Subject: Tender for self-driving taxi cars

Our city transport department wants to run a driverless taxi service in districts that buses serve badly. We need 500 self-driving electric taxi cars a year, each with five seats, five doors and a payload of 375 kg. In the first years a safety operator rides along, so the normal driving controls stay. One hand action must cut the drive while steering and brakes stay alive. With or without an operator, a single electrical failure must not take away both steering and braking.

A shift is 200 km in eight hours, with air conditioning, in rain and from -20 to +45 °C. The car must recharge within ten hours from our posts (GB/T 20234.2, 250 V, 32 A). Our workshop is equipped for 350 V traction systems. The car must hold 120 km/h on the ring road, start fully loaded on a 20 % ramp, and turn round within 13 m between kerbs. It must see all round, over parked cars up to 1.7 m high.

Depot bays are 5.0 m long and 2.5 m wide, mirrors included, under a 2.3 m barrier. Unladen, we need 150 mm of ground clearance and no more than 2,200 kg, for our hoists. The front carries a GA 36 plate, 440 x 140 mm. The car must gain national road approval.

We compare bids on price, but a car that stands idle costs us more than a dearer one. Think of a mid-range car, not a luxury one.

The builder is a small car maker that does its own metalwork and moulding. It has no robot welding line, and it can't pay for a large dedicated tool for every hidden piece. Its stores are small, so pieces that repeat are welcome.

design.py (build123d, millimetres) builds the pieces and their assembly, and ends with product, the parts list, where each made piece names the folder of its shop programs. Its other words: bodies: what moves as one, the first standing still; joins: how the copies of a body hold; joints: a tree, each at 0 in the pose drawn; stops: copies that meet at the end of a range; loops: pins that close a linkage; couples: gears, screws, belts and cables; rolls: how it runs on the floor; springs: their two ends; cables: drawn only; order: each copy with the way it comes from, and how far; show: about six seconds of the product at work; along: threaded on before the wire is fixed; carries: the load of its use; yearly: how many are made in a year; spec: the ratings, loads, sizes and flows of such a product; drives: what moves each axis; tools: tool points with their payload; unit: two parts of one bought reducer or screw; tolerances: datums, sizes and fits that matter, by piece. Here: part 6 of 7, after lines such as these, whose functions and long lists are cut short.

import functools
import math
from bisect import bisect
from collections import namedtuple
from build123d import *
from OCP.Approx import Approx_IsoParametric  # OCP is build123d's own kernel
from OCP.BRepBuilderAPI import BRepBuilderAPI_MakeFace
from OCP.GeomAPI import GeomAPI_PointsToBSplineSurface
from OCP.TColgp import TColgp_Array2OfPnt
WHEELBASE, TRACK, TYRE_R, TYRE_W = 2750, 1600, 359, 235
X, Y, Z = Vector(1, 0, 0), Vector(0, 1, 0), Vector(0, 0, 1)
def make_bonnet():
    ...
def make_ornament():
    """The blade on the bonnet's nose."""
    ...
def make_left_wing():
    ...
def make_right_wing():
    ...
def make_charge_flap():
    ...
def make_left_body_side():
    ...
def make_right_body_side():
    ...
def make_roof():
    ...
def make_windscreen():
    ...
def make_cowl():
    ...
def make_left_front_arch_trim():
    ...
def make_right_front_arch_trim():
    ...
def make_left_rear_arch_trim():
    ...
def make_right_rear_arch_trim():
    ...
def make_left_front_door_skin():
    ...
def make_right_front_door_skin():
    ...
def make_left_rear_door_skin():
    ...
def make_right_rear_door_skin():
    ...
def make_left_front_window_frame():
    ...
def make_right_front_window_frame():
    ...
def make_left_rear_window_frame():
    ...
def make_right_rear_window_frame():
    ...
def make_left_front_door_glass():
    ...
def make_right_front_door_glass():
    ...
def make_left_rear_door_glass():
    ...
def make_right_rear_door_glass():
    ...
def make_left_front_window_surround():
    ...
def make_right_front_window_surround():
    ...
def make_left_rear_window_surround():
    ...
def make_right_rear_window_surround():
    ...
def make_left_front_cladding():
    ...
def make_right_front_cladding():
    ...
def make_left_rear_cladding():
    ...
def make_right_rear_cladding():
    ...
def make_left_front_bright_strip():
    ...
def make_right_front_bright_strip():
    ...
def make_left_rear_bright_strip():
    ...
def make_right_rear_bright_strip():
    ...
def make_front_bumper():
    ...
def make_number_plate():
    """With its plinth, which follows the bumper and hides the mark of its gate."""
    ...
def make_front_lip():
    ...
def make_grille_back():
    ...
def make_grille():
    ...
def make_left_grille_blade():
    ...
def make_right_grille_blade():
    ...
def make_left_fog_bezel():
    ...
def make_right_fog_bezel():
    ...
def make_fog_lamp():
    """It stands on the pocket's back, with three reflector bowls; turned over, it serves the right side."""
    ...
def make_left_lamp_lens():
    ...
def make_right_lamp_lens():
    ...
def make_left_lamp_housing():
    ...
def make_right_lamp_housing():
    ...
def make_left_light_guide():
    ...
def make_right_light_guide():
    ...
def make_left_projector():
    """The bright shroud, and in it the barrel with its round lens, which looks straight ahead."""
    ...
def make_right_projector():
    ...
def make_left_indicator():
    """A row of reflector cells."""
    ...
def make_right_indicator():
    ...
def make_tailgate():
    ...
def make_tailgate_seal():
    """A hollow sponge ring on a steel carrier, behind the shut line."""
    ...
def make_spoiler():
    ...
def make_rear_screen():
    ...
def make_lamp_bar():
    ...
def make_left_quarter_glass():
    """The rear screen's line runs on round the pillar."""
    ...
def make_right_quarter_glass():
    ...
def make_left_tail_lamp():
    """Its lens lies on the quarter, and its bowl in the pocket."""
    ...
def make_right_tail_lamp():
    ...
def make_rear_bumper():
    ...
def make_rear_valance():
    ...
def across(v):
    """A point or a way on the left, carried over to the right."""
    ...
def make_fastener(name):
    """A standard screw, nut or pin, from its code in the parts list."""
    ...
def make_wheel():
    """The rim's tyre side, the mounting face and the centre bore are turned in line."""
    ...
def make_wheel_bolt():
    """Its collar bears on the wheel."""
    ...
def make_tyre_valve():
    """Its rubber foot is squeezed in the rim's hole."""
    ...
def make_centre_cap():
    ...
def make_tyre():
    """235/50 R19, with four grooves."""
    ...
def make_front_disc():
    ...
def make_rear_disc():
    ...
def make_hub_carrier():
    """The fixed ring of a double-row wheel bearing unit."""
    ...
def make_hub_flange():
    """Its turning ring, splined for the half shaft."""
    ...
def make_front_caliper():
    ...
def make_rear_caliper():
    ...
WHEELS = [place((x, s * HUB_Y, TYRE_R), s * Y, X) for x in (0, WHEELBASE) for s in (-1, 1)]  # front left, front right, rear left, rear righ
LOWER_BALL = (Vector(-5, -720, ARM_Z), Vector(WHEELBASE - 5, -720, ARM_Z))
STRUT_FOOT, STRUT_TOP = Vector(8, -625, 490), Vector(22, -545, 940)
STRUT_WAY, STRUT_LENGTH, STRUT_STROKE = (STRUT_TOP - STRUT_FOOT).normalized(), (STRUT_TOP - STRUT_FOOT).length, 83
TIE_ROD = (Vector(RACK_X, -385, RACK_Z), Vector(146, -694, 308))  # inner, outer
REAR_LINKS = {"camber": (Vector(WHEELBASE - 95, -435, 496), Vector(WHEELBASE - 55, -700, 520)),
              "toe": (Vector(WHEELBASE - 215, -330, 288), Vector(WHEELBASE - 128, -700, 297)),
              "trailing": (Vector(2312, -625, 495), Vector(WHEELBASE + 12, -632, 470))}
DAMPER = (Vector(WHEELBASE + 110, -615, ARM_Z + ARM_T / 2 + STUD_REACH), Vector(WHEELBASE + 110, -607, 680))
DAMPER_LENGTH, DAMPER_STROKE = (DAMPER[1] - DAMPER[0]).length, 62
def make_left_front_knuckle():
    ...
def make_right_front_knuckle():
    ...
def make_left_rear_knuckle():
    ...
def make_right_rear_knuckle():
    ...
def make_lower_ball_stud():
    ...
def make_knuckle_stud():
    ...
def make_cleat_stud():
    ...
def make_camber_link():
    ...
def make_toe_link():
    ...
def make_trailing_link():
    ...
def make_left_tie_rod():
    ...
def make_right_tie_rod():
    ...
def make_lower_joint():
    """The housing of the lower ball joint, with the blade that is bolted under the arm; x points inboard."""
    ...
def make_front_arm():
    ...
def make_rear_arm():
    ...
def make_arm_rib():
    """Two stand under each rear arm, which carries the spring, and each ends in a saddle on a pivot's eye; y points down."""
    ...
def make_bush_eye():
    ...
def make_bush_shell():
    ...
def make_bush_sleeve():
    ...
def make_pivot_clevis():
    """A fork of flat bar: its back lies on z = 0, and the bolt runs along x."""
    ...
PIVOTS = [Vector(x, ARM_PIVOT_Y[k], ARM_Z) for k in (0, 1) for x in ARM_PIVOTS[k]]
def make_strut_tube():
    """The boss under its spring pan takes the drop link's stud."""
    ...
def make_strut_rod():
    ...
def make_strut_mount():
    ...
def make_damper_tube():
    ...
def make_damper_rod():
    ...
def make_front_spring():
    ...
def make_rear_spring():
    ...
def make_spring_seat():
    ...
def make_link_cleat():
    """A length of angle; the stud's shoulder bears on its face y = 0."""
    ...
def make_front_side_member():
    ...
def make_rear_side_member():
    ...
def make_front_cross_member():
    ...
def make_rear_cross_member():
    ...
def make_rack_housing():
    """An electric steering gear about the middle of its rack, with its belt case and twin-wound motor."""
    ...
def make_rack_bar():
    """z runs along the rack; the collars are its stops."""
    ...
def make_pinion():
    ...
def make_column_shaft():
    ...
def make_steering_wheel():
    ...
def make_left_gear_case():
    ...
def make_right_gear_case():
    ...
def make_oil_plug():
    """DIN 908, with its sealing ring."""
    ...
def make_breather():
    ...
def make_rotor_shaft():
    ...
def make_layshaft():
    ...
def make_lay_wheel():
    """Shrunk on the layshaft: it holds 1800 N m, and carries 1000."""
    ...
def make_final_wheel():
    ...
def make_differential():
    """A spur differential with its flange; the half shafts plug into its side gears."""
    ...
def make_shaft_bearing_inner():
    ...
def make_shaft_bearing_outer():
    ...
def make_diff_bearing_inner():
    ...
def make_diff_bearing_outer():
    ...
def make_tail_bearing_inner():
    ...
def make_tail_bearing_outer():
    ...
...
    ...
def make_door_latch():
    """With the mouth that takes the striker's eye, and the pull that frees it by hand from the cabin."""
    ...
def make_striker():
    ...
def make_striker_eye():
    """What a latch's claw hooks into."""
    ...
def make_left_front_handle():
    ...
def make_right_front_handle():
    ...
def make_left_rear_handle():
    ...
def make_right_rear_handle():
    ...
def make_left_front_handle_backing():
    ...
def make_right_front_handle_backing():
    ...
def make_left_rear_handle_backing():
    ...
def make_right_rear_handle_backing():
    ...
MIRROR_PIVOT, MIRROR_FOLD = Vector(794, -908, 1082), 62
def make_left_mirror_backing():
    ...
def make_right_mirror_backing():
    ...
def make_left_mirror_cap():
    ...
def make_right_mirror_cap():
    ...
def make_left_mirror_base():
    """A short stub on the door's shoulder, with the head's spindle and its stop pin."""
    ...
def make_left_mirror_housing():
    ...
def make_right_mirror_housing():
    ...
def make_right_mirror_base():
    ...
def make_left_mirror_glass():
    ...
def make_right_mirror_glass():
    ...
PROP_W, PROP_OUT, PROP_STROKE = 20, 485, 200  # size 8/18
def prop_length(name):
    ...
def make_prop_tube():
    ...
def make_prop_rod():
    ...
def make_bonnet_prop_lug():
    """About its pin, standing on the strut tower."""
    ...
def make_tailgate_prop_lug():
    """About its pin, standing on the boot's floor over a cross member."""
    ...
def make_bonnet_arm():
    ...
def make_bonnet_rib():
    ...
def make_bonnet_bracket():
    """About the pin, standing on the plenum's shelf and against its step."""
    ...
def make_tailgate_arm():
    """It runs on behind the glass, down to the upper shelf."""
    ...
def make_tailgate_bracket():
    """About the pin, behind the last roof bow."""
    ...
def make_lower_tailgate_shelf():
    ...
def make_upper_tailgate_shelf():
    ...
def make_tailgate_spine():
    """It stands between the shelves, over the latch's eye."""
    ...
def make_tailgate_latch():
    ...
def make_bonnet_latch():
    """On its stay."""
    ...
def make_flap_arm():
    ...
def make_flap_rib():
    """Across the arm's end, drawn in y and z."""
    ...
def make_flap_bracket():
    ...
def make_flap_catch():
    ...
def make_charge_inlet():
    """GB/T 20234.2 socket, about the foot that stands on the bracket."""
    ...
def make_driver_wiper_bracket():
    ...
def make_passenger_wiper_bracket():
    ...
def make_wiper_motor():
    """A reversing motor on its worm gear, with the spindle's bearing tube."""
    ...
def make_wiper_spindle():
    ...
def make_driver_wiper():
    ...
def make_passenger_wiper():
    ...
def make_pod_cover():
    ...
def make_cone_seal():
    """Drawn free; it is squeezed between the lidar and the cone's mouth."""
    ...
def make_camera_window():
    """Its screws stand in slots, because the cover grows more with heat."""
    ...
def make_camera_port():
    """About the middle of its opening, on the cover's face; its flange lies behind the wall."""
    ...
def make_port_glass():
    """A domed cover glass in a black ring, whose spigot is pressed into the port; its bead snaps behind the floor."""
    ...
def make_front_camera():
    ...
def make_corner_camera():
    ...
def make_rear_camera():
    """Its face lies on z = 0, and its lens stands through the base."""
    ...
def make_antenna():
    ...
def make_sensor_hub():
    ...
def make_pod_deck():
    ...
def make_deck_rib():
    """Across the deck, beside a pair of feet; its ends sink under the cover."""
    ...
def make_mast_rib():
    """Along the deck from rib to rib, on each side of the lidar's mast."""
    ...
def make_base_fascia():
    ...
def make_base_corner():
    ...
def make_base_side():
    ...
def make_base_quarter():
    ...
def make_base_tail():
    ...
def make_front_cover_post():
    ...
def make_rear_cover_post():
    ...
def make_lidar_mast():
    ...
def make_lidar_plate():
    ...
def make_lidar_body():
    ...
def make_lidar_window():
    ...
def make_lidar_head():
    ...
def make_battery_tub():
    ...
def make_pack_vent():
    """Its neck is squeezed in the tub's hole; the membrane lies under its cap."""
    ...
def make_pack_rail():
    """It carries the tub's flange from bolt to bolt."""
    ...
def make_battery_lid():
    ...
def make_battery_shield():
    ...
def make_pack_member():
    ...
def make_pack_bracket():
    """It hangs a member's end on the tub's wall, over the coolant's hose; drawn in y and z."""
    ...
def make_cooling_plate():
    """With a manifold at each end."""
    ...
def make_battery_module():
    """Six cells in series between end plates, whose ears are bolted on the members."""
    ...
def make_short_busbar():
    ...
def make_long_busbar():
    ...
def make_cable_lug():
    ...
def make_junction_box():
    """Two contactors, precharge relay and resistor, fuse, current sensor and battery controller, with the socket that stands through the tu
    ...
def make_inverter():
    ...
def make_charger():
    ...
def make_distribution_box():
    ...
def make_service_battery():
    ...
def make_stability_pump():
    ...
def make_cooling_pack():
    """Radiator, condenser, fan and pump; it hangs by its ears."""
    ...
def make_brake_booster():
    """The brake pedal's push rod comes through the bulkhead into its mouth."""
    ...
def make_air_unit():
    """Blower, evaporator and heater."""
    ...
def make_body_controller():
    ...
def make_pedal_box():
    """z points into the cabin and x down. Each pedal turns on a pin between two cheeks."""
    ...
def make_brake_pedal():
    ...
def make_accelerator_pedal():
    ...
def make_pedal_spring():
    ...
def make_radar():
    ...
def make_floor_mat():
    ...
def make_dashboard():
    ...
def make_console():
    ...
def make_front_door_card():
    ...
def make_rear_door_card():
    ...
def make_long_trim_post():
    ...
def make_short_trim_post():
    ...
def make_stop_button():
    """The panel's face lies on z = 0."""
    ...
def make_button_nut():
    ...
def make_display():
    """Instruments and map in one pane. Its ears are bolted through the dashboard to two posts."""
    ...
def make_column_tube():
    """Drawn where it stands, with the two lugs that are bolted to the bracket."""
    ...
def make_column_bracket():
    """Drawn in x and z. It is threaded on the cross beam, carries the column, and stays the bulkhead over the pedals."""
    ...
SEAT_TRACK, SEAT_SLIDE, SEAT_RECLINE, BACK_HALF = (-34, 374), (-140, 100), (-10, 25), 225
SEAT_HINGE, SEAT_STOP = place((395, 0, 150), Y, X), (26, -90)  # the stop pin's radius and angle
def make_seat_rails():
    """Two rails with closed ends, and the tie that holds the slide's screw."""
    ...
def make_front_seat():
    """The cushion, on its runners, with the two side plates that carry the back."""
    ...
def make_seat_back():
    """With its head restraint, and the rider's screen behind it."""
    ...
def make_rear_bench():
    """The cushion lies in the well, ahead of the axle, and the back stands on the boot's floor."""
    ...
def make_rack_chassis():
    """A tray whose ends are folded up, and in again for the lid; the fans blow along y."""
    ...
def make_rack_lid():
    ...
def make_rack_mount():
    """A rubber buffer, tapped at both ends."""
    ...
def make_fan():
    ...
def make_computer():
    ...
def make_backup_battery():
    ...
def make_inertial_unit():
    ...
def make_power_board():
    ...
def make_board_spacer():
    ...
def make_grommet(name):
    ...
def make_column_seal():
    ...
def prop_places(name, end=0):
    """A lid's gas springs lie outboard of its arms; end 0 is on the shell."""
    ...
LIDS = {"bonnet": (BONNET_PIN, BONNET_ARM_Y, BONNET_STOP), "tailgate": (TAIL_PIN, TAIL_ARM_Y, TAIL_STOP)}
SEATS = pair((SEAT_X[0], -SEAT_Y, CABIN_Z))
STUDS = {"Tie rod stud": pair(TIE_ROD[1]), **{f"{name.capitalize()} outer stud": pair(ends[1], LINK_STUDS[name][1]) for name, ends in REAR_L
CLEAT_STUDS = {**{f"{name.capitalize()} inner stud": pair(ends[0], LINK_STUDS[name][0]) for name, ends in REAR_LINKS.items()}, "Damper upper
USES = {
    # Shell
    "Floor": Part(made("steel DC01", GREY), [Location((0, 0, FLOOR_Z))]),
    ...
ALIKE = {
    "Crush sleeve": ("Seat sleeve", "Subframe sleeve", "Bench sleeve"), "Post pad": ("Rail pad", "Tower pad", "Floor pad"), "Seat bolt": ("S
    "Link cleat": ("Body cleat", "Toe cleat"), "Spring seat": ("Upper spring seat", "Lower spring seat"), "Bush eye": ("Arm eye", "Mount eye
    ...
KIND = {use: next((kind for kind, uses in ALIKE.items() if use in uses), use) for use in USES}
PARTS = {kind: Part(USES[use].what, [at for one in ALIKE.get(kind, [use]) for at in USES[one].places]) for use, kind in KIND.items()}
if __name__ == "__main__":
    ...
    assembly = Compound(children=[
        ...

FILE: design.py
        *[at * piece for piece in [make_front_crash_beam()] for at in PARTS["Front crash beam"].places],  # Front crash beam
        *[at * piece for piece in [make_rear_crash_beam()] for at in PARTS["Rear crash beam"].places],  # Rear crash beam
        *[at * piece for piece in [make_bumper_bracket()] for at in PARTS["Bumper bracket"].places],  # Bumper bracket
        *[at * piece for piece in [make_grille_bracket()] for at in PARTS["Grille bracket"].places],  # Grille bracket
        *[at * piece for piece in [make_front_bumper_stay()] for at in PARTS["Front bumper stay"].places],  # Front bumper stay
        *[at * piece for piece in [make_rear_bumper_stay()] for at in PARTS["Rear bumper stay"].places],  # Rear bumper stay
        *[at * piece for piece in [make_link_cleat()] for at in PARTS["Link cleat"].places],  # Link cleat
        *[at * piece for piece in [make_spring_seat()] for at in PARTS["Spring seat"].places],  # Spring seat
        *[at * piece for piece in [make_left_front_wheelhouse()] for at in PARTS["Left front wheelhouse"].places],  # Left front wheelhouse
        *[at * piece for piece in [make_right_front_wheelhouse()] for at in PARTS["Right front wheelhouse"].places],  # Right front wheelhouse
        *[at * piece for piece in [make_left_rear_wheelhouse()] for at in PARTS["Left rear wheelhouse"].places],  # Left rear wheelhouse
        *[at * piece for piece in [make_right_rear_wheelhouse()] for at in PARTS["Right rear wheelhouse"].places],  # Right rear wheelhouse
        *[at * piece for piece in [make_door_ring()] for at in PARTS["Door ring"].places],  # Door ring
        *[at * piece for piece in [make_window_ring()] for at in PARTS["Window ring"].places],  # Window ring
        *[at * piece for piece in [make_left_cant_rail()] for at in PARTS["Left cant rail"].places],  # Left cant rail
        *[at * piece for piece in [make_right_cant_rail()] for at in PARTS["Right cant rail"].places],  # Right cant rail
        *[at * piece for piece in [make_centre_pillar()] for at in PARTS["Centre pillar"].places],  # Centre pillar
        *[at * piece for piece in [make_first_bow()] for at in PARTS["First bow"].places],  # First bow
        *[at * piece for piece in [make_second_bow()] for at in PARTS["Second bow"].places],  # Second bow
        *[at * piece for piece in [make_third_bow()] for at in PARTS["Third bow"].places],  # Third bow
        *[at * piece for piece in [make_fourth_bow()] for at in PARTS["Fourth bow"].places],  # Fourth bow
        *[at * piece for piece in [make_pod_foot()] for at in PARTS["Pod foot"].places],  # Pod foot
        *[at * piece for piece in [make_post_leaf()] for at in PARTS["Post leaf"].places],  # Post leaf
        *[at * piece for piece in [make_striker()] for at in PARTS["Striker"].places],  # Striker
        *[at * piece for piece in [make_striker_eye()] for at in PARTS["Striker eye"].places],  # Striker eye
        *[at * piece for piece in [make_bonnet_bracket()] for at in PARTS["Bonnet bracket"].places],  # Bonnet bracket
        *[at * piece for piece in [make_tailgate_bracket()] for at in PARTS["Tailgate bracket"].places],  # Tailgate bracket
        *[at * piece for piece in [make_flap_bracket()] for at in PARTS["Flap bracket"].places],  # Flap bracket
        *[at * piece for piece in [make_column_bracket()] for at in PARTS["Column bracket"].places],  # Column bracket
        *[at * piece for piece in [make_long_trim_post()] for at in PARTS["Long trim post"].places],  # Long trim post
        *[at * piece for piece in [make_roof()] for at in PARTS["Roof"].places],  # Roof
        *[at * piece for piece in [make_left_body_side()] for at in PARTS["Left body side"].places],  # Left body side
        *[at * piece for piece in [make_right_body_side()] for at in PARTS["Right body side"].places],  # Right body side
        *[at * piece for piece in [make_left_wing()] for at in PARTS["Left wing"].places],  # Left wing
        *[at * piece for piece in [make_right_wing()] for at in PARTS["Right wing"].places],  # Right wing
        *[at * piece for piece in [make_fastener("Stop pin")] for at in PARTS["Stop pin"].places],  # Stop pin
        *[at * piece for piece in [make_cowl()] for at in PARTS["Cowl"].places],  # Cowl
        *[at * piece for piece in [make_windscreen()] for at in PARTS["Windscreen"].places],  # Windscreen
        *[at * piece for piece in [make_driver_wiper_bracket()] for at in PARTS["Driver wiper bracket"].places],  # Driver wiper bracket
        *[at * piece for piece in [make_passenger_wiper_bracket()] for at in PARTS["Passenger wiper bracket"].places],  # Passenger wiper bracket
        *[at * piece for piece in [make_driver_wiper()] for at in PARTS["Driver wiper"].places],  # Driver wiper
        *[at * piece for piece in [make_passenger_wiper()] for at in PARTS["Passenger wiper"].places],  # Passenger wiper
        *[at * piece for piece in [make_wiper_motor()] for at in PARTS["Wiper motor"].places],  # Wiper motor
        *[at * piece for piece in [make_wiper_spindle()] for at in PARTS["Wiper spindle"].places],  # Wiper spindle
        *[at * piece for piece in [make_left_lamp_housing()] for at in PARTS["Left lamp housing"].places],  # Left lamp housing
        *[at * piece for piece in [make_right_lamp_housing()] for at in PARTS["Right lamp housing"].places],  # Right lamp housing
        *[at * piece for piece in [make_left_lamp_lens()] for at in PARTS["Left lamp lens"].places],  # Left lamp lens
        *[at * piece for piece in [make_right_lamp_lens()] for at in PARTS["Right lamp lens"].places],  # Right lamp lens
        *[at * piece for piece in [make_left_light_guide()] for at in PARTS["Left light guide"].places],  # Left light guide
        *[at * piece for piece in [make_right_light_guide()] for at in PARTS["Right light guide"].places],  # Right light guide
        *[at * piece for piece in [make_left_projector()] for at in PARTS["Left projector"].places],  # Left projector
        *[at * piece for piece in [make_right_projector()] for at in PARTS["Right projector"].places],  # Right projector
        *[at * piece for piece in [make_left_indicator()] for at in PARTS["Left indicator"].places],  # Left indicator
        *[at * piece for piece in [make_right_indicator()] for at in PARTS["Right indicator"].places],  # Right indicator
        *[at * piece for piece in [make_front_bumper()] for at in PARTS["Front bumper"].places],  # Front bumper
        *[at * piece for piece in [make_front_lip()] for at in PARTS["Front lip"].places],  # Front lip
        *[at * piece for piece in [make_grille_back()] for at in PARTS["Grille back"].places],  # Grille back
        *[at * piece for piece in [make_grille()] for at in PARTS["Grille"].places],  # Grille
        *[at * piece for piece in [make_left_grille_blade()] for at in PARTS["Left grille blade"].places],  # Left grille blade
        *[at * piece for piece in [make_right_grille_blade()] for at in PARTS["Right grille blade"].places],  # Right grille blade
        *[at * piece for piece in [make_number_plate()] for at in PARTS["Number plate"].places],  # Number plate
        *[at * piece for piece in [make_fastener("Short M6 button screw")] for at in PARTS["Short M6 button screw"].places],  # Short M6 button screw
        *[at * piece for piece in [make_left_fog_bezel()] for at in PARTS["Left fog bezel"].places],  # Left fog bezel
        *[at * piece for piece in [make_right_fog_bezel()] for at in PARTS["Right fog bezel"].places],  # Right fog bezel
        *[at * piece for piece in [make_fog_lamp()] for at in PARTS["Fog lamp"].places],  # Fog lamp
        *[at * piece for piece in [make_rear_bumper()] for at in PARTS["Rear bumper"].places],  # Rear bumper
        *[at * piece for piece in [make_rear_valance()] for at in PARTS["Rear valance"].places],  # Rear valance
        *[at * piece for piece in [make_fastener("Black tapping screw")] for at in PARTS["Black tapping screw"].places],  # Black tapping screw
        *[at * piece for piece in [make_left_front_arch_trim()] for at in PARTS["Left front arch trim"].places],  # Left front arch trim
        *[at * piece for piece in [make_right_front_arch_trim()] for at in PARTS["Right front arch trim"].places],  # Right front arch trim
        *[at * piece for piece in [make_left_rear_arch_trim()] for at in PARTS["Left rear arch trim"].places],  # Left rear arch trim
        *[at * piece for piece in [make_right_rear_arch_trim()] for at in PARTS["Right rear arch trim"].places],  # Right rear arch trim
        *[at * piece for piece in [make_sill_trim()] for at in PARTS["Sill trim"].places],  # Sill trim
        *[at * piece for piece in [make_left_tail_lamp()] for at in PARTS["Left tail lamp"].places],  # Left tail lamp
        *[at * piece for piece in [make_right_tail_lamp()] for at in PARTS["Right tail lamp"].places],  # Right tail lamp
        *[at * piece for piece in [make_left_quarter_glass()] for at in PARTS["Left quarter glass"].places],  # Left quarter glass
        *[at * piece for piece in [make_right_quarter_glass()] for at in PARTS["Right quarter glass"].places],  # Right quarter glass
        *[at * piece for piece in [make_left_front_door_inner()] for at in PARTS["Left front door inner"].places],  # Left front door inner
        *[at * piece for piece in [make_right_front_door_inner()] for at in PARTS["Right front door inner"].places],  # Right front door inner
        *[at * piece for piece in [make_left_front_door_skin()] for at in PARTS["Left front door skin"].places],  # Left front door skin
        *[at * piece for piece in [make_right_front_door_skin()] for at in PARTS["Right front door skin"].places],  # Right front door skin
        *[at * piece for piece in [make_left_front_window_frame()] for at in PARTS["Left front window frame"].places],  # Left front window frame
        *[at * piece for piece in [make_right_front_window_frame()] for at in PARTS["Right front window frame"].places],  # Right front window frame
        *[at * piece for piece in [make_left_front_window_surround()] for at in PARTS["Left front window surround"].places],  # Left front window surround
        *[at * piece for piece in [make_right_front_window_surround()] for at in PARTS["Right front window surround"].places],  # Right front window surround
        *[at * piece for piece in [make_left_front_door_glass()] for at in PARTS["Left front door glass"].places],  # Left front door glass
        *[at * piece for piece in [make_right_front_door_glass()] for at in PARTS["Right front door glass"].places],  # Right front door glass
        *[at * piece for piece in [make_left_front_cladding()] for at in PARTS["Left front cladding"].places],  # Left front cladding
        *[at * piece for piece in [make_right_front_cladding()] for at in PARTS["Right front cladding"].places],  # Right front cladding
        *[at * piece for piece in [make_left_front_bright_strip()] for at in PARTS["Left front bright strip"].places],  # Left front bright strip
        *[at * piece for piece in [make_right_front_bright_strip()] for at in PARTS["Right front bright strip"].places],  # Right front bright strip
        *[at * piece for piece in [make_left_front_handle()] for at in PARTS["Left front handle"].places],  # Left front handle
        *[at * piece for piece in [make_right_front_handle()] for at in PARTS["Right front handle"].places],  # Right front handle
        *[at * piece for piece in [make_left_front_handle_backing()] for at in PARTS["Left front handle backing"].places],  # Left front handle backing
        *[at * piece for piece in [make_right_front_handle_backing()] for at in PARTS["Right front handle backing"].places],  # Right front handle backing
        *[at * piece for piece in [make_left_rear_door_inner()] for at in PARTS["Left rear door inner"].places],  # Left rear door inner
        *[at * piece for piece in [make_right_rear_door_inner()] for at in PARTS["Right rear door inner"].places],  # Right rear door inner
        *[at * piece for piece in [make_left_rear_door_skin()] for at in PARTS["Left rear door skin"].places],  # Left rear door skin
        *[at * piece for piece in [make_right_rear_door_skin()] for at in PARTS["Right rear door skin"].places],  # Right rear door skin
        *[at * piece for piece in [make_left_rear_window_frame()] for at in PARTS["Left rear window frame"].places],  # Left rear window frame
        *[at * piece for piece in [make_right_rear_window_frame()] for at in PARTS["Right rear window frame"].places],  # Right rear window frame
        *[at * piece for piece in [make_left_rear_window_surround()] for at in PARTS["Left rear window surround"].places],  # Left rear window surround
        *[at * piece for piece in [make_right_rear_window_surround()] for at in PARTS["Right rear window surround"].places],  # Right rear window surround
        *[at * piece for piece in [make_left_rear_door_glass()] for at in PARTS["Left rear door glass"].places],  # Left rear door glass
        *[at * piece for piece in [make_right_rear_door_glass()] for at in PARTS["Right rear door glass"].places],  # Right rear door glass
        *[at * piece for piece in [make_left_rear_cladding()] for at in PARTS["Left rear cladding"].places],  # Left rear cladding
        *[at * piece for piece in [make_right_rear_cladding()] for at in PARTS["Right rear cladding"].places],  # Right rear cladding
        *[at * piece for piece in [make_left_rear_bright_strip()] for at in PARTS["Left rear bright strip"].places],  # Left rear bright strip
        *[at * piece for piece in [make_right_rear_bright_strip()] for at in PARTS["Right rear bright strip"].places],  # Right rear bright strip
        *[at * piece for piece in [make_left_rear_handle()] for at in PARTS["Left rear handle"].places],  # Left rear handle
        *[at * piece for piece in [make_right_rear_handle()] for at in PARTS["Right rear handle"].places],  # Right rear handle
        *[at * piece for piece in [make_left_rear_handle_backing()] for at in PARTS["Left rear handle backing"].places],  # Left rear handle backing
        *[at * piece for piece in [make_right_rear_handle_backing()] for at in PARTS["Right rear handle backing"].places],  # Right rear handle backing
        *[at * piece for piece in [make_left_mirror_base()] for at in PARTS["Left mirror base"].places],  # Left mirror base
        *[at * piece for piece in [make_right_mirror_base()] for at in PARTS["Right mirror base"].places],  # Right mirror base
        *[at * piece for piece in [make_left_mirror_housing()] for at in PARTS["Left mirror housing"].places],  # Left mirror housing
        *[at * piece for piece in [make_right_mirror_housing()] for at in PARTS["Right mirror housing"].places],  # Right mirror housing
        *[at * piece for piece in [make_left_mirror_cap()] for at in PARTS["Left mirror cap"].places],  # Left mirror cap
        *[at * piece for piece in [make_right_mirror_cap()] for at in PARTS["Right mirror cap"].places],  # Right mirror cap
        *[at * piece for piece in [make_left_mirror_glass()] for at in PARTS["Left mirror glass"].places],  # Left mirror glass
        *[at * piece for piece in [make_right_mirror_glass()] for at in PARTS["Right mirror glass"].places],  # Right mirror glass
        *[at * piece for piece in [make_left_mirror_backing()] for at in PARTS["Left mirror backing"].places],  # Left mirror backing
        *[at * piece for piece in [make_right_mirror_backing()] for at in PARTS["Right mirror backing"].places],  # Right mirror backing
        *[at * piece for piece in [make_fastener("Handle screw")] for at in PARTS["Handle screw"].places],  # Handle screw
        *[at * piece for piece in [make_door_post()] for at in PARTS["Door post"].places],  # Door post
        *[at * piece for piece in [make_front_door_beam()] for at in PARTS["Front door beam"].places],  # Front door beam
        *[at * piece for piece in [make_rear_door_beam()] for at in PARTS["Rear door beam"].places],  # Rear door beam
        *[at * piece for piece in [make_door_leaf()] for at in PARTS["Door leaf"].places],  # Door leaf
        *[at * piece for piece in [make_check_bracket()] for at in PARTS["Check bracket"].places],  # Check bracket
        *[at * piece for piece in [make_check_barrel()] for at in PARTS["Check barrel"].places],  # Check barrel
        *[at * piece for piece in [make_door_latch()] for at in PARTS["Door latch"].places],  # Door latch
        *[at * piece for piece in [make_left_front_door_seal()] for at in PARTS["Left front door seal"].places],  # Left front door seal
        *[at * piece for piece in [make_right_front_door_seal()] for at in PARTS["Right front door seal"].places],  # Right front door seal
        *[at * piece for piece in [make_left_rear_door_seal()] for at in PARTS["Left rear door seal"].places],  # Left rear door seal
        *[at * piece for piece in [make_right_rear_door_seal()] for at in PARTS["Right rear door seal"].places],  # Right rear door seal
        *[at * piece for piece in [make_short_trim_post()] for at in PARTS["Short trim post"].places],  # Short trim post
        *[at * piece for piece in [make_front_door_card()] for at in PARTS["Front door card"].places],  # Front door card
        *[at * piece for piece in [make_rear_door_card()] for at in PARTS["Rear door card"].places],  # Rear door card
        *[at * piece for piece in [make_hinge_pin()] for at in PARTS["Hinge pin"].places],  # Hinge pin
        *[at * piece for piece in [make_bonnet()] for at in PARTS["Bonnet"].places],  # Bonnet
        *[at * piece for piece in [make_bonnet_rib()] for at in PARTS["Bonnet rib"].places],  # Bonnet rib
        *[at * piece for piece in [make_bonnet_arm()] for at in PARTS["Bonnet arm"].places],  # Bonnet arm
        *[at * piece for piece in [make_tailgate_arm()] for at in PARTS["Tailgate arm"].places],  # Tailgate arm
        *[at * piece for piece in [make_bonnet_prop_lug()] for at in PARTS["Bonnet prop lug"].places],  # Bonnet prop lug
        *[at * piece for piece in [make_tailgate_prop_lug()] for at in PARTS["Tailgate prop lug"].places],  # Tailgate prop lug
        *[at * piece for piece in [make_prop_tube()] for at in PARTS["Bonnet prop tube"].places],  # Bonnet prop tube
        *[at * piece for piece in [make_prop_rod()] for at in PARTS["Bonnet prop rod"].places],  # Bonnet prop rod
        *[at * piece for piece in [make_prop_tube()] for at in PARTS["Tailgate prop tube"].places],  # Tailgate prop tube
        *[at * piece for piece in [make_prop_rod()] for at in PARTS["Tailgate prop rod"].places],  # Tailgate prop rod
        *[at * piece for piece in [make_prop_pin()] for at in PARTS["Prop pin"].places],  # Prop pin
        *[at * piece for piece in [make_ornament()] for at in PARTS["Ornament"].places],  # Ornament
        *[at * piece for piece in [make_tailgate()] for at in PARTS["Tailgate"].places],  # Tailgate
        *[at * piece for piece in [make_tailgate_seal()] for at in PARTS["Tailgate seal"].places],  # Tailgate seal
        *[at * piece for piece in [make_lower_tailgate_shelf()] for at in PARTS["Lower tailgate shelf"].places],  # Lower tailgate shelf
        *[at * piece for piece in [make_upper_tailgate_shelf()] for at in PARTS["Upper tailgate shelf"].places],  # Upper tailgate shelf
        *[at * piece for piece in [make_tailgate_spine()] for at in PARTS["Tailgate spine"].places],  # Tailgate spine
        *[at * piece for piece in [make_rear_screen()] for at in PARTS["Rear screen"].places],  # Rear screen
        *[at * piece for piece in [make_spoiler()] for at in PARTS["Spoiler"].places],  # Spoiler
        *[at * piece for piece in [make_lamp_bar()] for at in PARTS["Lamp bar"].places],  # Lamp bar
        *[at * piece for piece in [make_bonnet_latch()] for at in PARTS["Bonnet latch"].places],  # Bonnet latch
        *[at * piece for piece in [make_tailgate_latch()] for at in PARTS["Tailgate latch"].places],  # Tailgate latch
        *[at * piece for piece in [make_charge_flap()] for at in PARTS["Charge flap"].places],  # Charge flap
        *[at * piece for piece in [make_flap_arm()] for at in PARTS["Flap arm"].places],  # Flap arm
        *[at * piece for piece in [make_flap_rib()] for at in PARTS["Flap rib"].places],  # Flap rib
        *[at * piece for piece in [make_flap_catch()] for at in PARTS["Flap catch"].places],  # Flap catch
        *[at * piece for piece in [make_charge_inlet()] for at in PARTS["Charge inlet"].places],  # Charge inlet
        *[at * piece for piece in [make_pod_deck()] for at in PARTS["Pod deck"].places],  # Pod deck
        *[at * piece for piece in [make_deck_rib()] for at in PARTS["Deck rib"].places],  # Deck rib
        *[at * piece for piece in [make_mast_rib()] for at in PARTS["Mast rib"].places],  # Mast rib
        *[at * piece for piece in [make_base_fascia()] for at in PARTS["Base fascia"].places],  # Base fascia
        *[at * piece for piece in [make_base_corner()] for at in PARTS["Base corner"].places],  # Base corner
        *[at * piece for piece in [make_base_side()] for at in PARTS["Base side"].places],  # Base side
        *[at * piece for piece in [make_base_quarter()] for at in PARTS["Base quarter"].places],  # Base quarter
        *[at * piece for piece in [make_base_tail()] for at in PARTS["Base tail"].places],  # Base tail
        *[at * piece for piece in [make_front_cover_post()] for at in PARTS["Front cover post"].places],  # Front cover post
        *[at * piece for piece in [make_rear_cover_post()] for at in PARTS["Rear cover post"].places],  # Rear cover post
        *[at * piece for piece in [make_front_camera()] for at in PARTS["Front camera"].places],  # Front camera
        *[at * piece for piece in [make_sensor_hub()] for at in PARTS["Sensor hub"].places],  # Sensor hub
        *[at * piece for piece in [make_fastener("M4 cap screw")] for at in PARTS["M4 cap screw"].places],  # M4 cap screw
        *[at * piece for piece in [make_lidar_mast()] for at in PARTS["Lidar mast"].places],  # Lidar mast
        *[at * piece for piece in [make_pod_cover()] for at in PARTS["Pod cover"].places],  # Pod cover
        *[at * piece for piece in [make_camera_window()] for at in PARTS["Camera window"].places],  # Camera window
        *[at * piece for piece in [make_camera_port()] for at in PARTS["Camera port"].places],  # Camera port
        *[at * piece for piece in [make_port_glass()] for at in PARTS["Port glass"].places],  # Port glass
        *[at * piece for piece in [make_corner_camera()] for at in PARTS["Corner camera"].places],  # Corner camera
        *[at * piece for piece in [make_rear_camera()] for at in PARTS["Rear camera"].places],  # Rear camera
        *[at * piece for piece in [make_antenna()] for at in PARTS["Antenna"].places],  # Antenna
        *[at * piece for piece in [make_fastener("Long M6 button screw")] for at in PARTS["Long M6 button screw"].places],  # Long M6 button screw
        *[at * piece for piece in [make_lidar_plate()] for at in PARTS["Lidar plate"].places],  # Lidar plate
        *[at * piece for piece in [make_fastener("Plate screw")] for at in PARTS["Plate screw"].places],  # Plate screw
        *[at * piece for piece in [make_lidar_body()] for at in PARTS["Lidar body"].places],  # Lidar body
        *[at * piece for piece in [make_lidar_head()] for at in PARTS["Lidar head"].places],  # Lidar head
        *[at * piece for piece in [make_lidar_window()] for at in PARTS["Lidar window"].places],  # Lidar window
        *[at * piece for piece in [make_cone_seal()] for at in PARTS["Cone seal"].places],  # Cone seal
        *[at * piece for piece in [make_radar()] for at in PARTS["Radar"].places],  # Radar
        *[at * piece for piece in [make_battery_tub()] for at in PARTS["Battery tub"].places],  # Battery tub
        *[at * piece for piece in [make_battery_shield()] for at in PARTS["Battery shield"].places],  # Battery shield
        *[at * piece for piece in [make_pack_member()] for at in PARTS["Pack member"].places],  # Pack member
        *[at * piece for piece in [make_pack_bracket()] for at in PARTS["Pack bracket"].places],  # Pack bracket
        *[at * piece for piece in [make_pack_vent()] for at in PARTS["Pack vent"].places],  # Pack vent
        *[at * piece for piece in [make_cooling_plate()] for at in PARTS["Cooling plate"].places],  # Cooling plate
        *[at * piece for piece in [make_battery_module()] for at in PARTS["Battery module"].places],  # Battery module
        *[at * piece for piece in [make_short_busbar()] for at in PARTS["Short busbar"].places],  # Short busbar
        *[at * piece for piece in [make_long_busbar()] for at in PARTS["Long busbar"].places],  # Long busbar
        *[at * piece for piece in [make_cable_lug()] for at in PARTS["Cable lug"].places],  # Cable lug
        *[at * piece for piece in [make_fastener("Short M6 bolt")] for at in PARTS["Short M6 bolt"].places],  # Short M6 bolt
        *[at * piece for piece in [make_junction_box()] for at in PARTS["Junction box"].places],  # Junction box
        *[at * piece for piece in [make_fastener("M6 cap screw")] for at in PARTS["M6 cap screw"].places],  # M6 cap screw
        *[at * piece for piece in [make_battery_lid()] for at in PARTS["Battery lid"].places],  # Battery lid
        *[at * piece for piece in [make_pack_rail()] for at in PARTS["Pack rail"].places],  # Pack rail
        *[at * piece for piece in [make_fastener("M10 bolt")] for at in PARTS["M10 bolt"].places],  # M10 bolt
        *[at * piece for piece in [make_inverter()] for at in PARTS["Inverter"].places],  # Inverter
        *[at * piece for piece in [make_charger()] for at in PARTS["Charger"].places],  # Charger
        *[at * piece for piece in [make_distribution_box()] for at in PARTS["Distribution box"].places],  # Distribution box
        *[at * piece for piece in [make_service_battery()] for at in PARTS["Service battery"].places],  # Service battery
        *[at * piece for piece in [make_stability_pump()] for at in PARTS["Stability pump"].places],  # Stability pump
        *[at * piece for piece in [make_cooling_pack()] for at in PARTS["Cooling pack"].places],  # Cooling pack
        *[at * piece for piece in [make_fastener("Short M8 bolt")] for at in PARTS["Short M8 bolt"].places],  # Short M8 bolt
        *[at * piece for piece in [make_brake_booster()] for at in PARTS["Brake booster"].places],  # Brake booster
        *[at * piece for piece in [make_pedal_box()] for at in PARTS["Pedal box"].places],  # Pedal box
        *[at * piece for piece in [make_brake_pedal()] for at in PARTS["Brake pedal"].places],  # Brake pedal
        *[at * piece for piece in [make_accelerator_pedal()] for at in PARTS["Accelerator pedal"].places],  # Accelerator pedal
        *[at * piece for piece in [make_pedal_spring()] for at in PARTS["Pedal spring"].places],  # Pedal spring
        *[at * piece for piece in [make_air_unit()] for at in PARTS["Air unit"].places],  # Air unit
        *[at * piece for piece in [make_body_controller()] for at in PARTS["Body controller"].places],  # Body controller
        *[at * piece for piece in [make_column_tube()] for at in PARTS["Column tube"].places],  # Column tube
        *[at * piece for piece in [make_column_shaft()] for at in PARTS["Column shaft"].places],  # Column shaft
        *[at * piece for piece in [make_column_seal()] for at in PARTS["Column seal"].places],  # Column seal
        *[at * piece for piece in [make_steering_wheel()] for at in PARTS["Steering wheel"].places],  # Steering wheel
        *[at * piece for piece in [make_floor_mat()] for at in PARTS["Floor mat"].places],  # Floor mat
        *[at * piece for piece in [make_dashboard()] for at in PARTS["Dashboard"].places],  # Dashboard
        *[at * piece for piece in [make_console()] for at in PARTS["Console"].places],  # Console
        *[at * piece for piece in [make_display()] for at in PARTS["Display"].places],  # Display
        *[at * piece for piece in [make_stop_button()] for at in PARTS["Stop button"].places],  # Stop button
        *[at * piece for piece in [make_button_nut()] for at in PARTS["Button nut"].places],  # Button nut
        *[at * piece for piece in [make_seat_rails()] for at in PARTS["Seat rails"].places],  # Seat rails
        *[at * piece for piece in [make_front_seat()] for at in PARTS["Front seat"].places],  # Front seat
        *[at * piece for piece in [make_seat_back()] for at in PARTS["Seat back"].places],  # Seat back
        *[at * piece for piece in [make_fastener("Seat bolt")] for at in PARTS["Seat bolt"].places],  # Seat bolt
        *[at * piece for piece in [make_rear_bench()] for at in PARTS["Rear bench"].places],  # Rear bench
        *[at * piece for piece in [make_rack_chassis()] for at in PARTS["Rack chassis"].places],  # Rack chassis
        *[at * piece for piece in [make_rack_mount()] for at in PARTS["Rack mount"].places],  # Rack mount
        *[at * piece for piece in [make_fastener("Rack mount bolt")] for at in PARTS["Rack mount bolt"].places],  # Rack mount bolt
        *[at * piece for piece in [make_computer()] for at in PARTS["Computer"].places],  # Computer
        *[at * piece for piece in [make_backup_battery()] for at in PARTS["Backup battery"].places],  # Backup battery
        *[at * piece for piece in [make_inertial_unit()] for at in PARTS["Inertial unit"].places],  # Inertial unit
        *[at * piece for piece in [make_board_spacer()] for at in PARTS["Board spacer"].places],  # Board spacer
        *[at * piece for piece in [make_power_board()] for at in PARTS["Power board"].places],  # Power board
        *[at * piece for piece in [make_fastener("Board screw")] for at in PARTS["Board screw"].places],  # Board screw
        *[at * piece for piece in [make_fan()] for at in PARTS["Fan"].places],  # Fan
        *[at * piece for piece in [make_rack_lid()] for at in PARTS["Rack lid"].places],  # Rack lid
        *[at * piece for piece in [make_grommet("Harness grommet")] for at in PARTS["Harness grommet"].places],  # Harness grommet
        *[at * piece for piece in [make_grommet("Heel grommet")] for at in PARTS["Heel grommet"].places],  # Heel grommet
        *[at * piece for piece in [make_grommet("Pipe grommet")] for at in PARTS["Pipe grommet"].places],  # Pipe grommet
        *[at * piece for piece in [make_grommet("Carrier grommet")] for at in PARTS["Carrier grommet"].places],  # Carrier grommet
        *[at * piece for piece in [make_grommet("Shelf grommet")] for at in PARTS["Shelf grommet"].places],  # Shelf grommet
        *[at * piece for piece in [make_grommet("Ring grommet")] for at in PARTS["Ring grommet"].places],  # Ring grommet
        *[at * piece for piece in [make_grommet("Door grommet")] for at in PARTS["Door grommet"].places],  # Door grommet
        *[at * piece for piece in [make_grommet("Roof grommet")] for at in PARTS["Roof grommet"].places],  # Roof grommet
        *[at * piece for piece in [make_grommet("Rack grommet")] for at in PARTS["Rack grommet"].places],  # Rack grommet
        *[at * piece for piece in [make_grommet("Socket grommet")] for at in PARTS["Socket grommet"].places],  # Socket grommet
        *[at * piece for piece in [make_grommet("Hose grommet")] for at in PARTS["Hose grommet"].places],  # Hose grommet
        *[at * piece for piece in [make_front_side_member()] for at in PARTS["Front side member"].places],  # Front side member
        *[at * piece for piece in [make_rear_side_member()] for at in PARTS["Rear side member"].places],  # Rear side member
        *[at * piece for piece in [make_front_cross_member()] for at in PARTS["Front cross member"].places],  # Front cross member
        *[at * piece for piece in [make_rear_cross_member()] for at in PARTS["Rear cross member"].places],  # Rear cross member
        *[at * piece for piece in [make_pivot_clevis()] for at in PARTS["Pivot clevis"].places],  # Pivot clevis
        *[at * piece for piece in [make_rear_mount_lug()] for at in PARTS["Rear mount lug"].places],  # Rear mount lug
        *[at * piece for piece in [make_front_mount_lug()] for at in PARTS["Front mount lug"].places],  # Front mount lug
        *[at * piece for piece in [make_motor_mount_lug()] for at in PARTS["Motor mount lug"].places],  # Motor mount lug
        *[at * piece for piece in [make_fastener("Subframe bolt")] for at in PARTS["Subframe bolt"].places],  # Subframe bolt
        *[at * piece for piece in [make_front_arm()] for at in PARTS["Front arm"].places],  # Front arm
        *[at * piece for piece in [make_rear_arm()] for at in PARTS["Rear arm"].places],  # Rear arm
        *[at * piece for piece in [make_bush_eye()] for at in PARTS["Bush eye"].places],  # Bush eye
        *[at * piece for piece in [make_arm_rib()] for at in PARTS["Arm rib"].places],  # Arm rib
        *[at * piece for piece in [make_bush_shell()] for at in PARTS["Bush shell"].places],  # Bush shell
        *[at * piece for piece in [make_bush_sleeve()] for at in PARTS["Bush sleeve"].places],  # Bush sleeve
        *[at * piece for piece in [make_fastener("Long M12 bolt")] for at in PARTS["Long M12 bolt"].places],  # Long M12 bolt
        *[at * piece for piece in [make_fastener("M12 lock nut")] for at in PARTS["M12 lock nut"].places],  # M12 lock nut
        *[at * piece for piece in [make_lower_joint()] for at in PARTS["Lower joint"].places],  # Lower joint
        *[at * piece for piece in [make_fastener("Joint bolt")] for at in PARTS["Joint bolt"].places],  # Joint bolt
        *[at * piece for piece in [make_lower_ball_stud()] for at in PARTS["Lower ball stud"].places],  # Lower ball stud
        *[at * piece for piece in [make_fastener("Lower ball nut")] for at in PARTS["Lower ball nut"].places],  # Lower ball nut
        *[at * piece for piece in [make_knuckle_stud()] for at in PARTS["Tie rod stud"].places],  # Tie rod stud
        *[at * piece for piece in [make_knuckle_stud()] for at in PARTS["Camber outer stud"].places],  # Camber outer stud
        *[at * piece for piece in [make_knuckle_stud()] for at in PARTS["Toe outer stud"].places],  # Toe outer stud
        *[at * piece for piece in [make_knuckle_stud()] for at in PARTS["Trailing outer stud"].places],  # Trailing outer stud
        *[at * piece for piece in [make_cleat_stud()] for at in PARTS["Camber inner stud"].places],  # Camber inner stud
        *[at * piece for piece in [make_cleat_stud()] for at in PARTS["Toe inner stud"].places],  # Toe inner stud
        *[at * piece for piece in [make_cleat_stud()] for at in PARTS["Trailing inner stud"].places],  # Trailing inner stud

        *[at * piece for piece in [make_cleat_stud()] for at in PARTS["Damper stud"].places],  # Damper stud
        *[at * piece for piece in [make_camber_link()] for at in PARTS["Camber link"].places],  # Camber link
        *[at * piece for piece in [make_toe_link()] for at in PARTS["Toe link"].places],  # Toe link
        *[at * piece for piece in [make_trailing_link()] for at in PARTS["Trailing link"].places],  # Trailing link
        *[at * piece for piece in [make_strut_tube()] for at in PARTS["Strut tube"].places],  # Strut tube
        *[at * piece for piece in [make_strut_rod()] for at in PARTS["Strut rod"].places],  # Strut rod
        *[at * piece for piece in [make_strut_mount()] for at in PARTS["Strut mount"].places],  # Strut mount
        *[at * piece for piece in [make_roll_bar()] for at in PARTS["Roll bar"].places],  # Roll bar
        *[at * piece for piece in [make_bar_clamp()] for at in PARTS["Bar clamp"].places],  # Bar clamp
        *[at * piece for piece in [make_drop_link()] for at in PARTS["Drop link"].places],  # Drop link
        *[at * piece for piece in [make_front_spring()] for at in PARTS["Front spring"].places],  # Front spring
        *[at * piece for piece in [make_fastener("Strut nut")] for at in PARTS["Strut nut"].places],  # Strut nut
        *[at * piece for piece in [make_fastener("Long M8 bolt")] for at in PARTS["Long M8 bolt"].places],  # Long M8 bolt
        *[at * piece for piece in [make_damper_tube()] for at in PARTS["Damper tube"].places],  # Damper tube
        *[at * piece for piece in [make_damper_rod()] for at in PARTS["Damper rod"].places],  # Damper rod
        *[at * piece for piece in [make_rear_spring()] for at in PARTS["Rear spring"].places],  # Rear spring
        *[at * piece for piece in [make_left_front_knuckle()] for at in PARTS["Left front knuckle"].places],  # Left front knuckle
        *[at * piece for piece in [make_right_front_knuckle()] for at in PARTS["Right front knuckle"].places],  # Right front knuckle
        *[at * piece for piece in [make_left_rear_knuckle()] for at in PARTS["Left rear knuckle"].places],  # Left rear knuckle
        *[at * piece for piece in [make_right_rear_knuckle()] for at in PARTS["Right rear knuckle"].places],  # Right rear knuckle
        *[at * piece for piece in [make_hub_carrier()] for at in PARTS["Hub carrier"].places],  # Hub carrier
        *[at * piece for piece in [make_hub_flange()] for at in PARTS["Hub flange"].places],  # Hub flange
        *[at * piece for piece in [make_fastener("Hub bolt")] for at in PARTS["Hub bolt"].places],  # Hub bolt
        *[at * piece for piece in [make_front_disc()] for at in PARTS["Front disc"].places],  # Front disc
        *[at * piece for piece in [make_rear_disc()] for at in PARTS["Rear disc"].places],  # Rear disc
        *[at * piece for piece in [make_front_caliper()] for at in PARTS["Front caliper"].places],  # Front caliper
        *[at * piece for piece in [make_rear_caliper()] for at in PARTS["Rear caliper"].places],  # Rear caliper
        *[at * piece for piece in [make_wheel()] for at in PARTS["Wheel"].places],  # Wheel
        *[at * piece for piece in [make_tyre()] for at in PARTS["Tyre"].places],  # Tyre
        *[at * piece for piece in [make_tyre_valve()] for at in PARTS["Tyre valve"].places],  # Tyre valve
        *[at * piece for piece in [make_centre_cap()] for at in PARTS["Centre cap"].places],  # Centre cap
        *[at * piece for piece in [make_wheel_bolt()] for at in PARTS["Wheel bolt"].places],  # Wheel bolt
        *[at * piece for piece in [make_rack_housing()] for at in PARTS["Rack housing"].places],  # Rack housing
        *[at * piece for piece in [make_rack_bar()] for at in PARTS["Rack bar"].places],  # Rack bar
        *[at * piece for piece in [make_pinion()] for at in PARTS["Pinion"].places],  # Pinion
        *[at * piece for piece in [make_left_tie_rod()] for at in PARTS["Left tie rod"].places],  # Left tie rod
        *[at * piece for piece in [make_right_tie_rod()] for at in PARTS["Right tie rod"].places],  # Right tie rod
        *[at * piece for piece in [make_left_gear_case()] for at in PARTS["Left gear case"].places],  # Left gear case
        *[at * piece for piece in [make_right_gear_case()] for at in PARTS["Right gear case"].places],  # Right gear case
        *[at * piece for piece in [make_fastener("Case dowel")] for at in PARTS["Case dowel"].places],  # Case dowel
        *[at * piece for piece in [make_oil_plug()] for at in PARTS["Oil plug"].places],  # Oil plug
        *[at * piece for piece in [make_breather()] for at in PARTS["Breather"].places],  # Breather
        *[at * piece for piece in [make_differential()] for at in PARTS["Differential"].places],  # Differential
        *[at * piece for piece in [make_final_wheel()] for at in PARTS["Final wheel"].places],  # Final wheel
        *[at * piece for piece in [make_layshaft()] for at in PARTS["Layshaft"].places],  # Layshaft
        *[at * piece for piece in [make_lay_wheel()] for at in PARTS["Lay wheel"].places],  # Lay wheel
        *[at * piece for piece in [make_rotor_shaft()] for at in PARTS["Rotor shaft"].places],  # Rotor shaft
        *[at * piece for piece in [make_diff_bearing_inner()] for at in PARTS["Diff bearing inner"].places],  # Diff bearing inner
        *[at * piece for piece in [make_diff_bearing_outer()] for at in PARTS["Diff bearing outer"].places],  # Diff bearing outer
        *[at * piece for piece in [make_shaft_bearing_inner()] for at in PARTS["Lay bearing inner"].places],  # Lay bearing inner
        *[at * piece for piece in [make_shaft_bearing_outer()] for at in PARTS["Lay bearing outer"].places],  # Lay bearing outer
        *[at * piece for piece in [make_shaft_bearing_inner()] for at in PARTS["Shaft bearing inner"].places],  # Shaft bearing inner
        *[at * piece for piece in [make_shaft_bearing_outer()] for at in PARTS["Shaft bearing outer"].places],  # Shaft bearing outer
        *[at * piece for piece in [make_tail_bearing_inner()] for at in PARTS["Tail bearing inner"].places],  # Tail bearing inner
        *[at * piece for piece in [make_tail_bearing_outer()] for at in PARTS["Tail bearing outer"].places],  # Tail bearing outer
        *[at * piece for piece in [make_diff_seal()] for at in PARTS["Diff seal"].places],  # Diff seal
        *[at * piece for piece in [make_rotor_seal()] for at in PARTS["Rotor seal"].places],  # Rotor seal
        *[at * piece for piece in [make_rotor()] for at in PARTS["Rotor"].places],  # Rotor
        *[at * piece for piece in [make_stator()] for at in PARTS["Stator"].places],  # Stator
        *[at * piece for piece in [make_resolver_rotor()] for at in PARTS["Resolver rotor"].places],  # Resolver rotor
        *[at * piece for piece in [make_resolver_stator()] for at in PARTS["Resolver stator"].places],  # Resolver stator
        *[at * piece for piece in [make_fastener("Resolver screw")] for at in PARTS["Resolver screw"].places],  # Resolver screw
        *[at * piece for piece in [make_resolver_seal()] for at in PARTS["Resolver seal"].places],  # Resolver seal
        *[at * piece for piece in [make_motor_housing()] for at in PARTS["Motor housing"].places],  # Motor housing
        *[at * piece for piece in [make_hose_barb()] for at in PARTS["Hose barb"].places],  # Hose barb
        *[at * piece for piece in [make_phase_seal()] for at in PARTS["Phase seal"].places],  # Phase seal
        *[at * piece for piece in [make_motor_cover()] for at in PARTS["Motor cover"].places],  # Motor cover
        *[at * piece for piece in [make_fastener("Motor stud")] for at in PARTS["Motor stud"].places],  # Motor stud
        *[at * piece for piece in [make_fastener("M8 lock nut")] for at in PARTS["M8 lock nut"].places],  # M8 lock nut
        *[at * piece for piece in [make_fastener("Mount bolt")] for at in PARTS["Mount bolt"].places],  # Mount bolt
        *[at * piece for piece in [make_inner_joint()] for at in PARTS["Inner joint"].places],  # Inner joint
        *[at * piece for piece in [make_joint_cage()] for at in PARTS["Joint cage"].places],  # Joint cage
        *[at * piece for piece in [make_half_shaft()] for at in PARTS["Half shaft"].places],  # Half shaft
        *[at * piece for piece in [make_outer_joint()] for at in PARTS["Outer joint"].places],  # Outer joint
        *[at * piece for piece in [make_hub_nut()] for at in PARTS["Hub nut"].places],  # Hub nut
    ])


def copies(*names):
    """The copies in the uses named; a name in small letters stands for all the uses whose names end so."""
    uses = [use for name in names for use in USES if use == name or use.endswith(f" {name}")]
    before = lambda use, alike: sum(len(USES[other].places) for other in alike[:alike.index(use)])
    return [f"{KIND[use]}-{before(use, ALIKE.get(KIND[use], [use])) + k + 1}" for use in uses for k in range(len(USES[use].places))]


def numbered(name, *numbers):
    return [copies(name)[k - 1] for k in numbers]


def share(k, count, *names):
    """Of each name's copies, share k of so many."""
    return [copy for every in map(copies, names) for copy in every[k * len(every) // count:(k + 1) * len(every) // count]]


def where(copy):
    piece, number = copy.rsplit("-", 1)
    return PARTS[piece].places[int(number) - 1]


def listed(names):
    return copies(*names.split(", ")) if isinstance(names, str) else names


def xyz(v):
    return [round(c, 4) + 0.0 for c in Vector(v)]


def joined(kind, names, *hosts):
    """Each copy of names is joined to its share of each host's copies."""
    ones = listed(names)
    return [[ones[k * len(ones) // count], others[k * len(others) // count], kind] for others in map(listed, hosts) for count in [max(len(ones), len(others))] for k in range(count)]


def step(things, *moves):
    """Its moves lead from the place outward."""
    return {"put": things, "path": [xyz(move) for move in moves]} if len(moves) > 1 else {"put": things, "from": xyz(Vector(moves[0]).normalized()), "travel": round(Vector(moves[0]).length)}


def put(names, *moves):
    """Steps for copies that don't touch each other. The moves are those of the left side; a number is a move along the copy's own axis."""
    steps = {}
    for copy in listed(names):
        flip = across if copy.startswith("Right") or not copy.startswith("Left") and where(copy).position.Y > 1 else Vector
        ways = tuple(tuple(xyz(flip(move) if isinstance(move, Vector) else where(copy).z_axis.direction * move)) for move in moves)
        steps.setdefault(ways, []).append(copy)
    return [step(things, *ways) for ways, things in steps.items()]


def group(name, first, steps, *moves):
    return [{"group": name, "steps": [{"put": listed(first)}, *steps]}, step([f"@{name}"], *moves)]


def joint(name, kind, parent, child, at, axis, span=None, **more):
    return {"name": name, "type": kind, "on": parent, "moves": child, "at": xyz(at), "axis": xyz(Vector(axis).normalized()), **({"range": span} if span else {}), **more}


def ball_loop(a, b, at):
    return {"between": [a, b], "type": "ball", "at": xyz(at), "axis": [0, 0, 1]}


SIDES, FLIPS = ("left", "right"), (Vector, across)
CORNERS = [f"{side} {end}" for end in ("front", "rear") for side in SIDES]
NUT_OF = dict(zip(copies("Lower ball stud", *STUDS, *CLEAT_STUDS), copies("Lower ball nut", "Knuckle nut", "Cleat nut")))
nuts = lambda studs: [NUT_OF[copy] for copy in listed(studs)]
with_nuts = lambda studs: studs + nuts(studs)
DOOR_PIECES = ("door inner", "door skin", "door beam", "Door post", "Door grommet", "window frame", "window surround", "door glass", "cladding", "bright strip", "handle", "handle backing", "Handle screw", "Door leaf", "Check barrel", "Lever bolt", "Door latch", "Door latch screw", "Short trim post", "door card", "Card screw")
MIRROR_HEAD = ("mirror housing", "mirror cap", "mirror glass")
WIPER_NAMES, PEDAL_NAMES = ("driver wiper", "passenger wiper"), ("brake pedal", "accelerator pedal")
ARM_SWING = (15.5, 12)  # either way, front and rear: 82 at the wheel, where the dampers' stops come


def corner_bodies(k):
    side, rear, name = k % 2, k // 2, CORNERS[k]
    mine, ours = functools.partial(share, k, 4), functools.partial(share, side, 2)
    bodies = {
        f"{name} arm": copies("Front arm", "Rear arm")[k:k + 1] + mine("Arm eye", "Bush shell", "Lower joint", "joint bolt") + (ours("Lower spring seat", "Arm rib") + with_nuts(ours("Damper lower stud"))) * rear,
        f"{name} knuckle": mine("knuckle", "Hub carrier", "Hub bolt", "caliper", "Caliper bolt") + with_nuts(mine("Lower ball stud") + (ours("Tie rod stud"), ours(*(f"{link.capitalize()} outer stud" for link in REAR_LINKS)))[rear]) + ours("Strut tube", "Strut nut", "Front spring", "Drop upper stud") * (1 - rear),
        f"{name} wheel": mine("Wheel", "Tyre", "Tyre valve", "Centre cap", "Wheel bolt", "Hub flange", "disc") + ours("Outer joint", "Hub nut") * (1 - rear),
        f"{name} door": mine(*DOOR_PIECES) + ours("mirror base", "mirror backing", "Mirror screw") * (1 - rear)}
    singles = ("Damper tube", "Damper rod", *(f"{link} link" for link in REAR_LINKS)) if rear else ("Strut rod", "tie rod", "Joint cage", "Half shaft", "Drop link")
    if not rear:
        bodies[f"{SIDES[side]} roll bar"] = ours("Roll bar") + with_nuts(ours("Drop lower stud"))
    return bodies | {f"{SIDES[side]} {piece.lower()}": ours(piece) for piece in singles}


def corner_joints(k):
    side, rear, name, flip, hand = SIDES[k % 2], k // 2, CORNERS[k], FLIPS[k % 2], 1 - 2 * (k % 2)
    swing = lambda degrees: [-degrees, degrees]
    joints = [
        joint(f"{name} suspension", "hinge", "shell", f"{name} arm", flip(PIVOTS[2 * rear]), -X * hand, swing(ARM_SWING[rear])),
        joint(f"{name} pivot", "ball", f"{name} arm", f"{name} knuckle", flip(LOWER_BALL[rear]), Z if rear else flip(STRUT_TOP - LOWER_BALL[0]), {"tilt": swing(20), "lean": swing(20), "turn": swing(8 if rear else 45)}),
        joint(f"{name} wheel", "hinge", f"{name} knuckle", f"{name} wheel", WHEELS[k].position, -Y),
        joint(f"{name} door", "hinge", "shell", f"{name} door", flip(HINGES[rear][0]), HINGE_WAYS[rear] * -hand, [0, DOOR_SWING], holds_by=share(k, 4, "Check bracket", "Check barrel"))]  # shut, the claw inside its latch holds it
    if rear:
        return joints + [
            joint(f"{side} damper foot", "ball", f"{name} arm", f"{side} damper tube", flip(DAMPER[0]), Z, swing(18)),
            joint(f"{side} damper", "slide", f"{side} damper tube", f"{side} damper rod", flip(DAMPER[0]), flip(DAMPER[1] - DAMPER[0]), swing(DAMPER_STROKE)),
            *(joint(f"{side} {link} link", "ball", "shell", f"{side} {link} link", flip(ends[0]), flip(ends[1] - ends[0]), swing(22)) for link, ends in REAR_LINKS.items())]
    return joints + [
        joint(f"{side} strut", "slide", f"{name} knuckle", f"{side} strut rod", flip(STRUT_FOOT), flip(STRUT_WAY), swing(STRUT_STROKE)),
        joint(f"{side} tie rod", "ball", "rack", f"{side} tie rod", flip(TIE_ROD[0]), flip(TIE_ROD[1] - TIE_ROD[0]), swing(25)),
        joint(f"{side} roll bar", "hinge", "shell", f"{side} roll bar", flip(ROLL_BUSH), Y, swing(24)),
        joint(f"{side} drop link", "ball", f"{side} roll bar", f"{side} drop link", flip(DROP_LINK[0]), flip(Y), {"tilt": swing(20), "lean": swing(20), "turn": swing(45)}),
        joint(f"{side} plunge", "slide", "differential", f"{side} joint cage", flip((0, -INNER_JOINT_Y, TYRE_R)), flip(-Y), swing(PLUNGE)),
        joint(f"{side} inner joint", "ball", f"{side} joint cage", f"{side} half shaft", flip((0, -INNER_JOINT_Y, TYRE_R)), flip(-Y), swing(12))]


def corner_loops(k):
    side, name, flip = SIDES[k % 2], CORNERS[k], FLIPS[k % 2]
    if k > 1:
        return [ball_loop(f"{side} damper rod", "shell", flip(DAMPER[1])), *(ball_loop(f"{side} {link} link", f"{name} knuckle", flip(ends[1])) for link, ends in REAR_LINKS.items())]
    return [ball_loop(f"{side} strut rod", "shell", flip(STRUT_TOP)), ball_loop(f"{side} tie rod", f"{name} knuckle", flip(TIE_ROD[1])), ball_loop(f"{side} half shaft", f"{name} wheel", flip((0, -OUTER_JOINT_Y, TYRE_R))),
            ball_loop(f"{side} drop link", f"{name} knuckle", flip(DROP_LINK[1]))]


def prop_joints(name, k):
    """A gas spring turns on the shell's pin, and its rod slides out."""
    prop, frame = f"{SIDES[k]} {name} prop", prop_places(name)[k]
    return [joint(f"{prop} foot", "hinge", "shell", f"{prop} tube", frame.position, Y, [-30, 30]), joint(prop, "slide", f"{prop} tube", f"{prop} rod", frame.position, frame.x_axis.direction, [round(PROP_OUT - stroke - prop_length(name), 1) for stroke in (PROP_STROKE, 0)])]


def prop_loop(name, k):
    return {"between": [f"{SIDES[k]} {name} prop rod", name], "at": xyz(prop_places(name, 1)[k].position), "axis": [0, 1, 0]}


def cabin_joints(k):
    """On one side: the mirror's fold, and the seat's slide and recliner."""
    side = SIDES[k]
    return [joint(f"{side} mirror", "hinge", f"{side} front door", f"{side} mirror", FLIPS[k](MIRROR_PIVOT), Z * (1 - 2 * k), [0, MIRROR_FOLD], holds_by=share(k, 2, "mirror base", "mirror housing")),
            joint(f"{side} seat", "slide", "shell", f"{side} seat", SEATS[k].position, X, list(SEAT_SLIDE), holds_by=share(k, 2, "Seat rails", "Front seat")),
            joint(f"{side} seat back", "hinge", f"{side} seat", f"{side} seat back", (SEATS[k] * SEAT_HINGE).position, Y, list(SEAT_RECLINE), holds_by=share(k, 2, "Front seat", "Seat back"))]


BODIES = {
    "shell": ["Floor-1"],
    **{name: pieces for k in range(4) for name, pieces in corner_bodies(k).items()},
    "rack": copies("Rack bar"),
    "steering wheel": copies("Pinion", "Column shaft", "Steering wheel"),
    "differential": copies("Differential", "Final wheel", "Final wheel bolt", "Diff bearing inner", "Inner joint"),
    "layshaft": copies("Layshaft", "Lay wheel", "Lay bearing inner"),
    "rotor": copies("Rotor shaft", "Rotor", "Resolver rotor", "Tail bearing inner", "Shaft bearing inner"),
    "lidar head": copies("Lidar head"),
    "bonnet": copies("Bonnet", "Bonnet rib", "Bonnet arm", "Ornament") + share(1, 4, "Prop pin") + ["Striker eye-5"],
    "tailgate": copies("Tailgate", "tailgate shelf", "Tailgate spine", "Tailgate arm", "Rear screen", "Spoiler", "Lamp bar") + share(3, 4, "Prop pin") + ["Striker eye-6"],
    **{f"{side} {name} prop {part}": share(k, 2, f"{name.capitalize()} prop {part}") for name in LIDS for k, side in enumerate(SIDES) for part in ("tube", "rod")},
    "charge flap": copies("Charge flap", "Flap arm", "Flap rib"),
    **{f"{side} {name}": share(k, 2, *pieces) for k, side in enumerate(SIDES) for name, pieces in (("mirror", MIRROR_HEAD), ("seat", ["Front seat"]), ("seat back", ["Seat back"]))},
    **{name: share(k, 2, "wiper", "Wiper spindle", "Wiper nut") for k, name in enumerate(WIPER_NAMES)},
    **{name: share(k, 2, "pedal") for k, name in enumerate(PEDAL_NAMES)}}
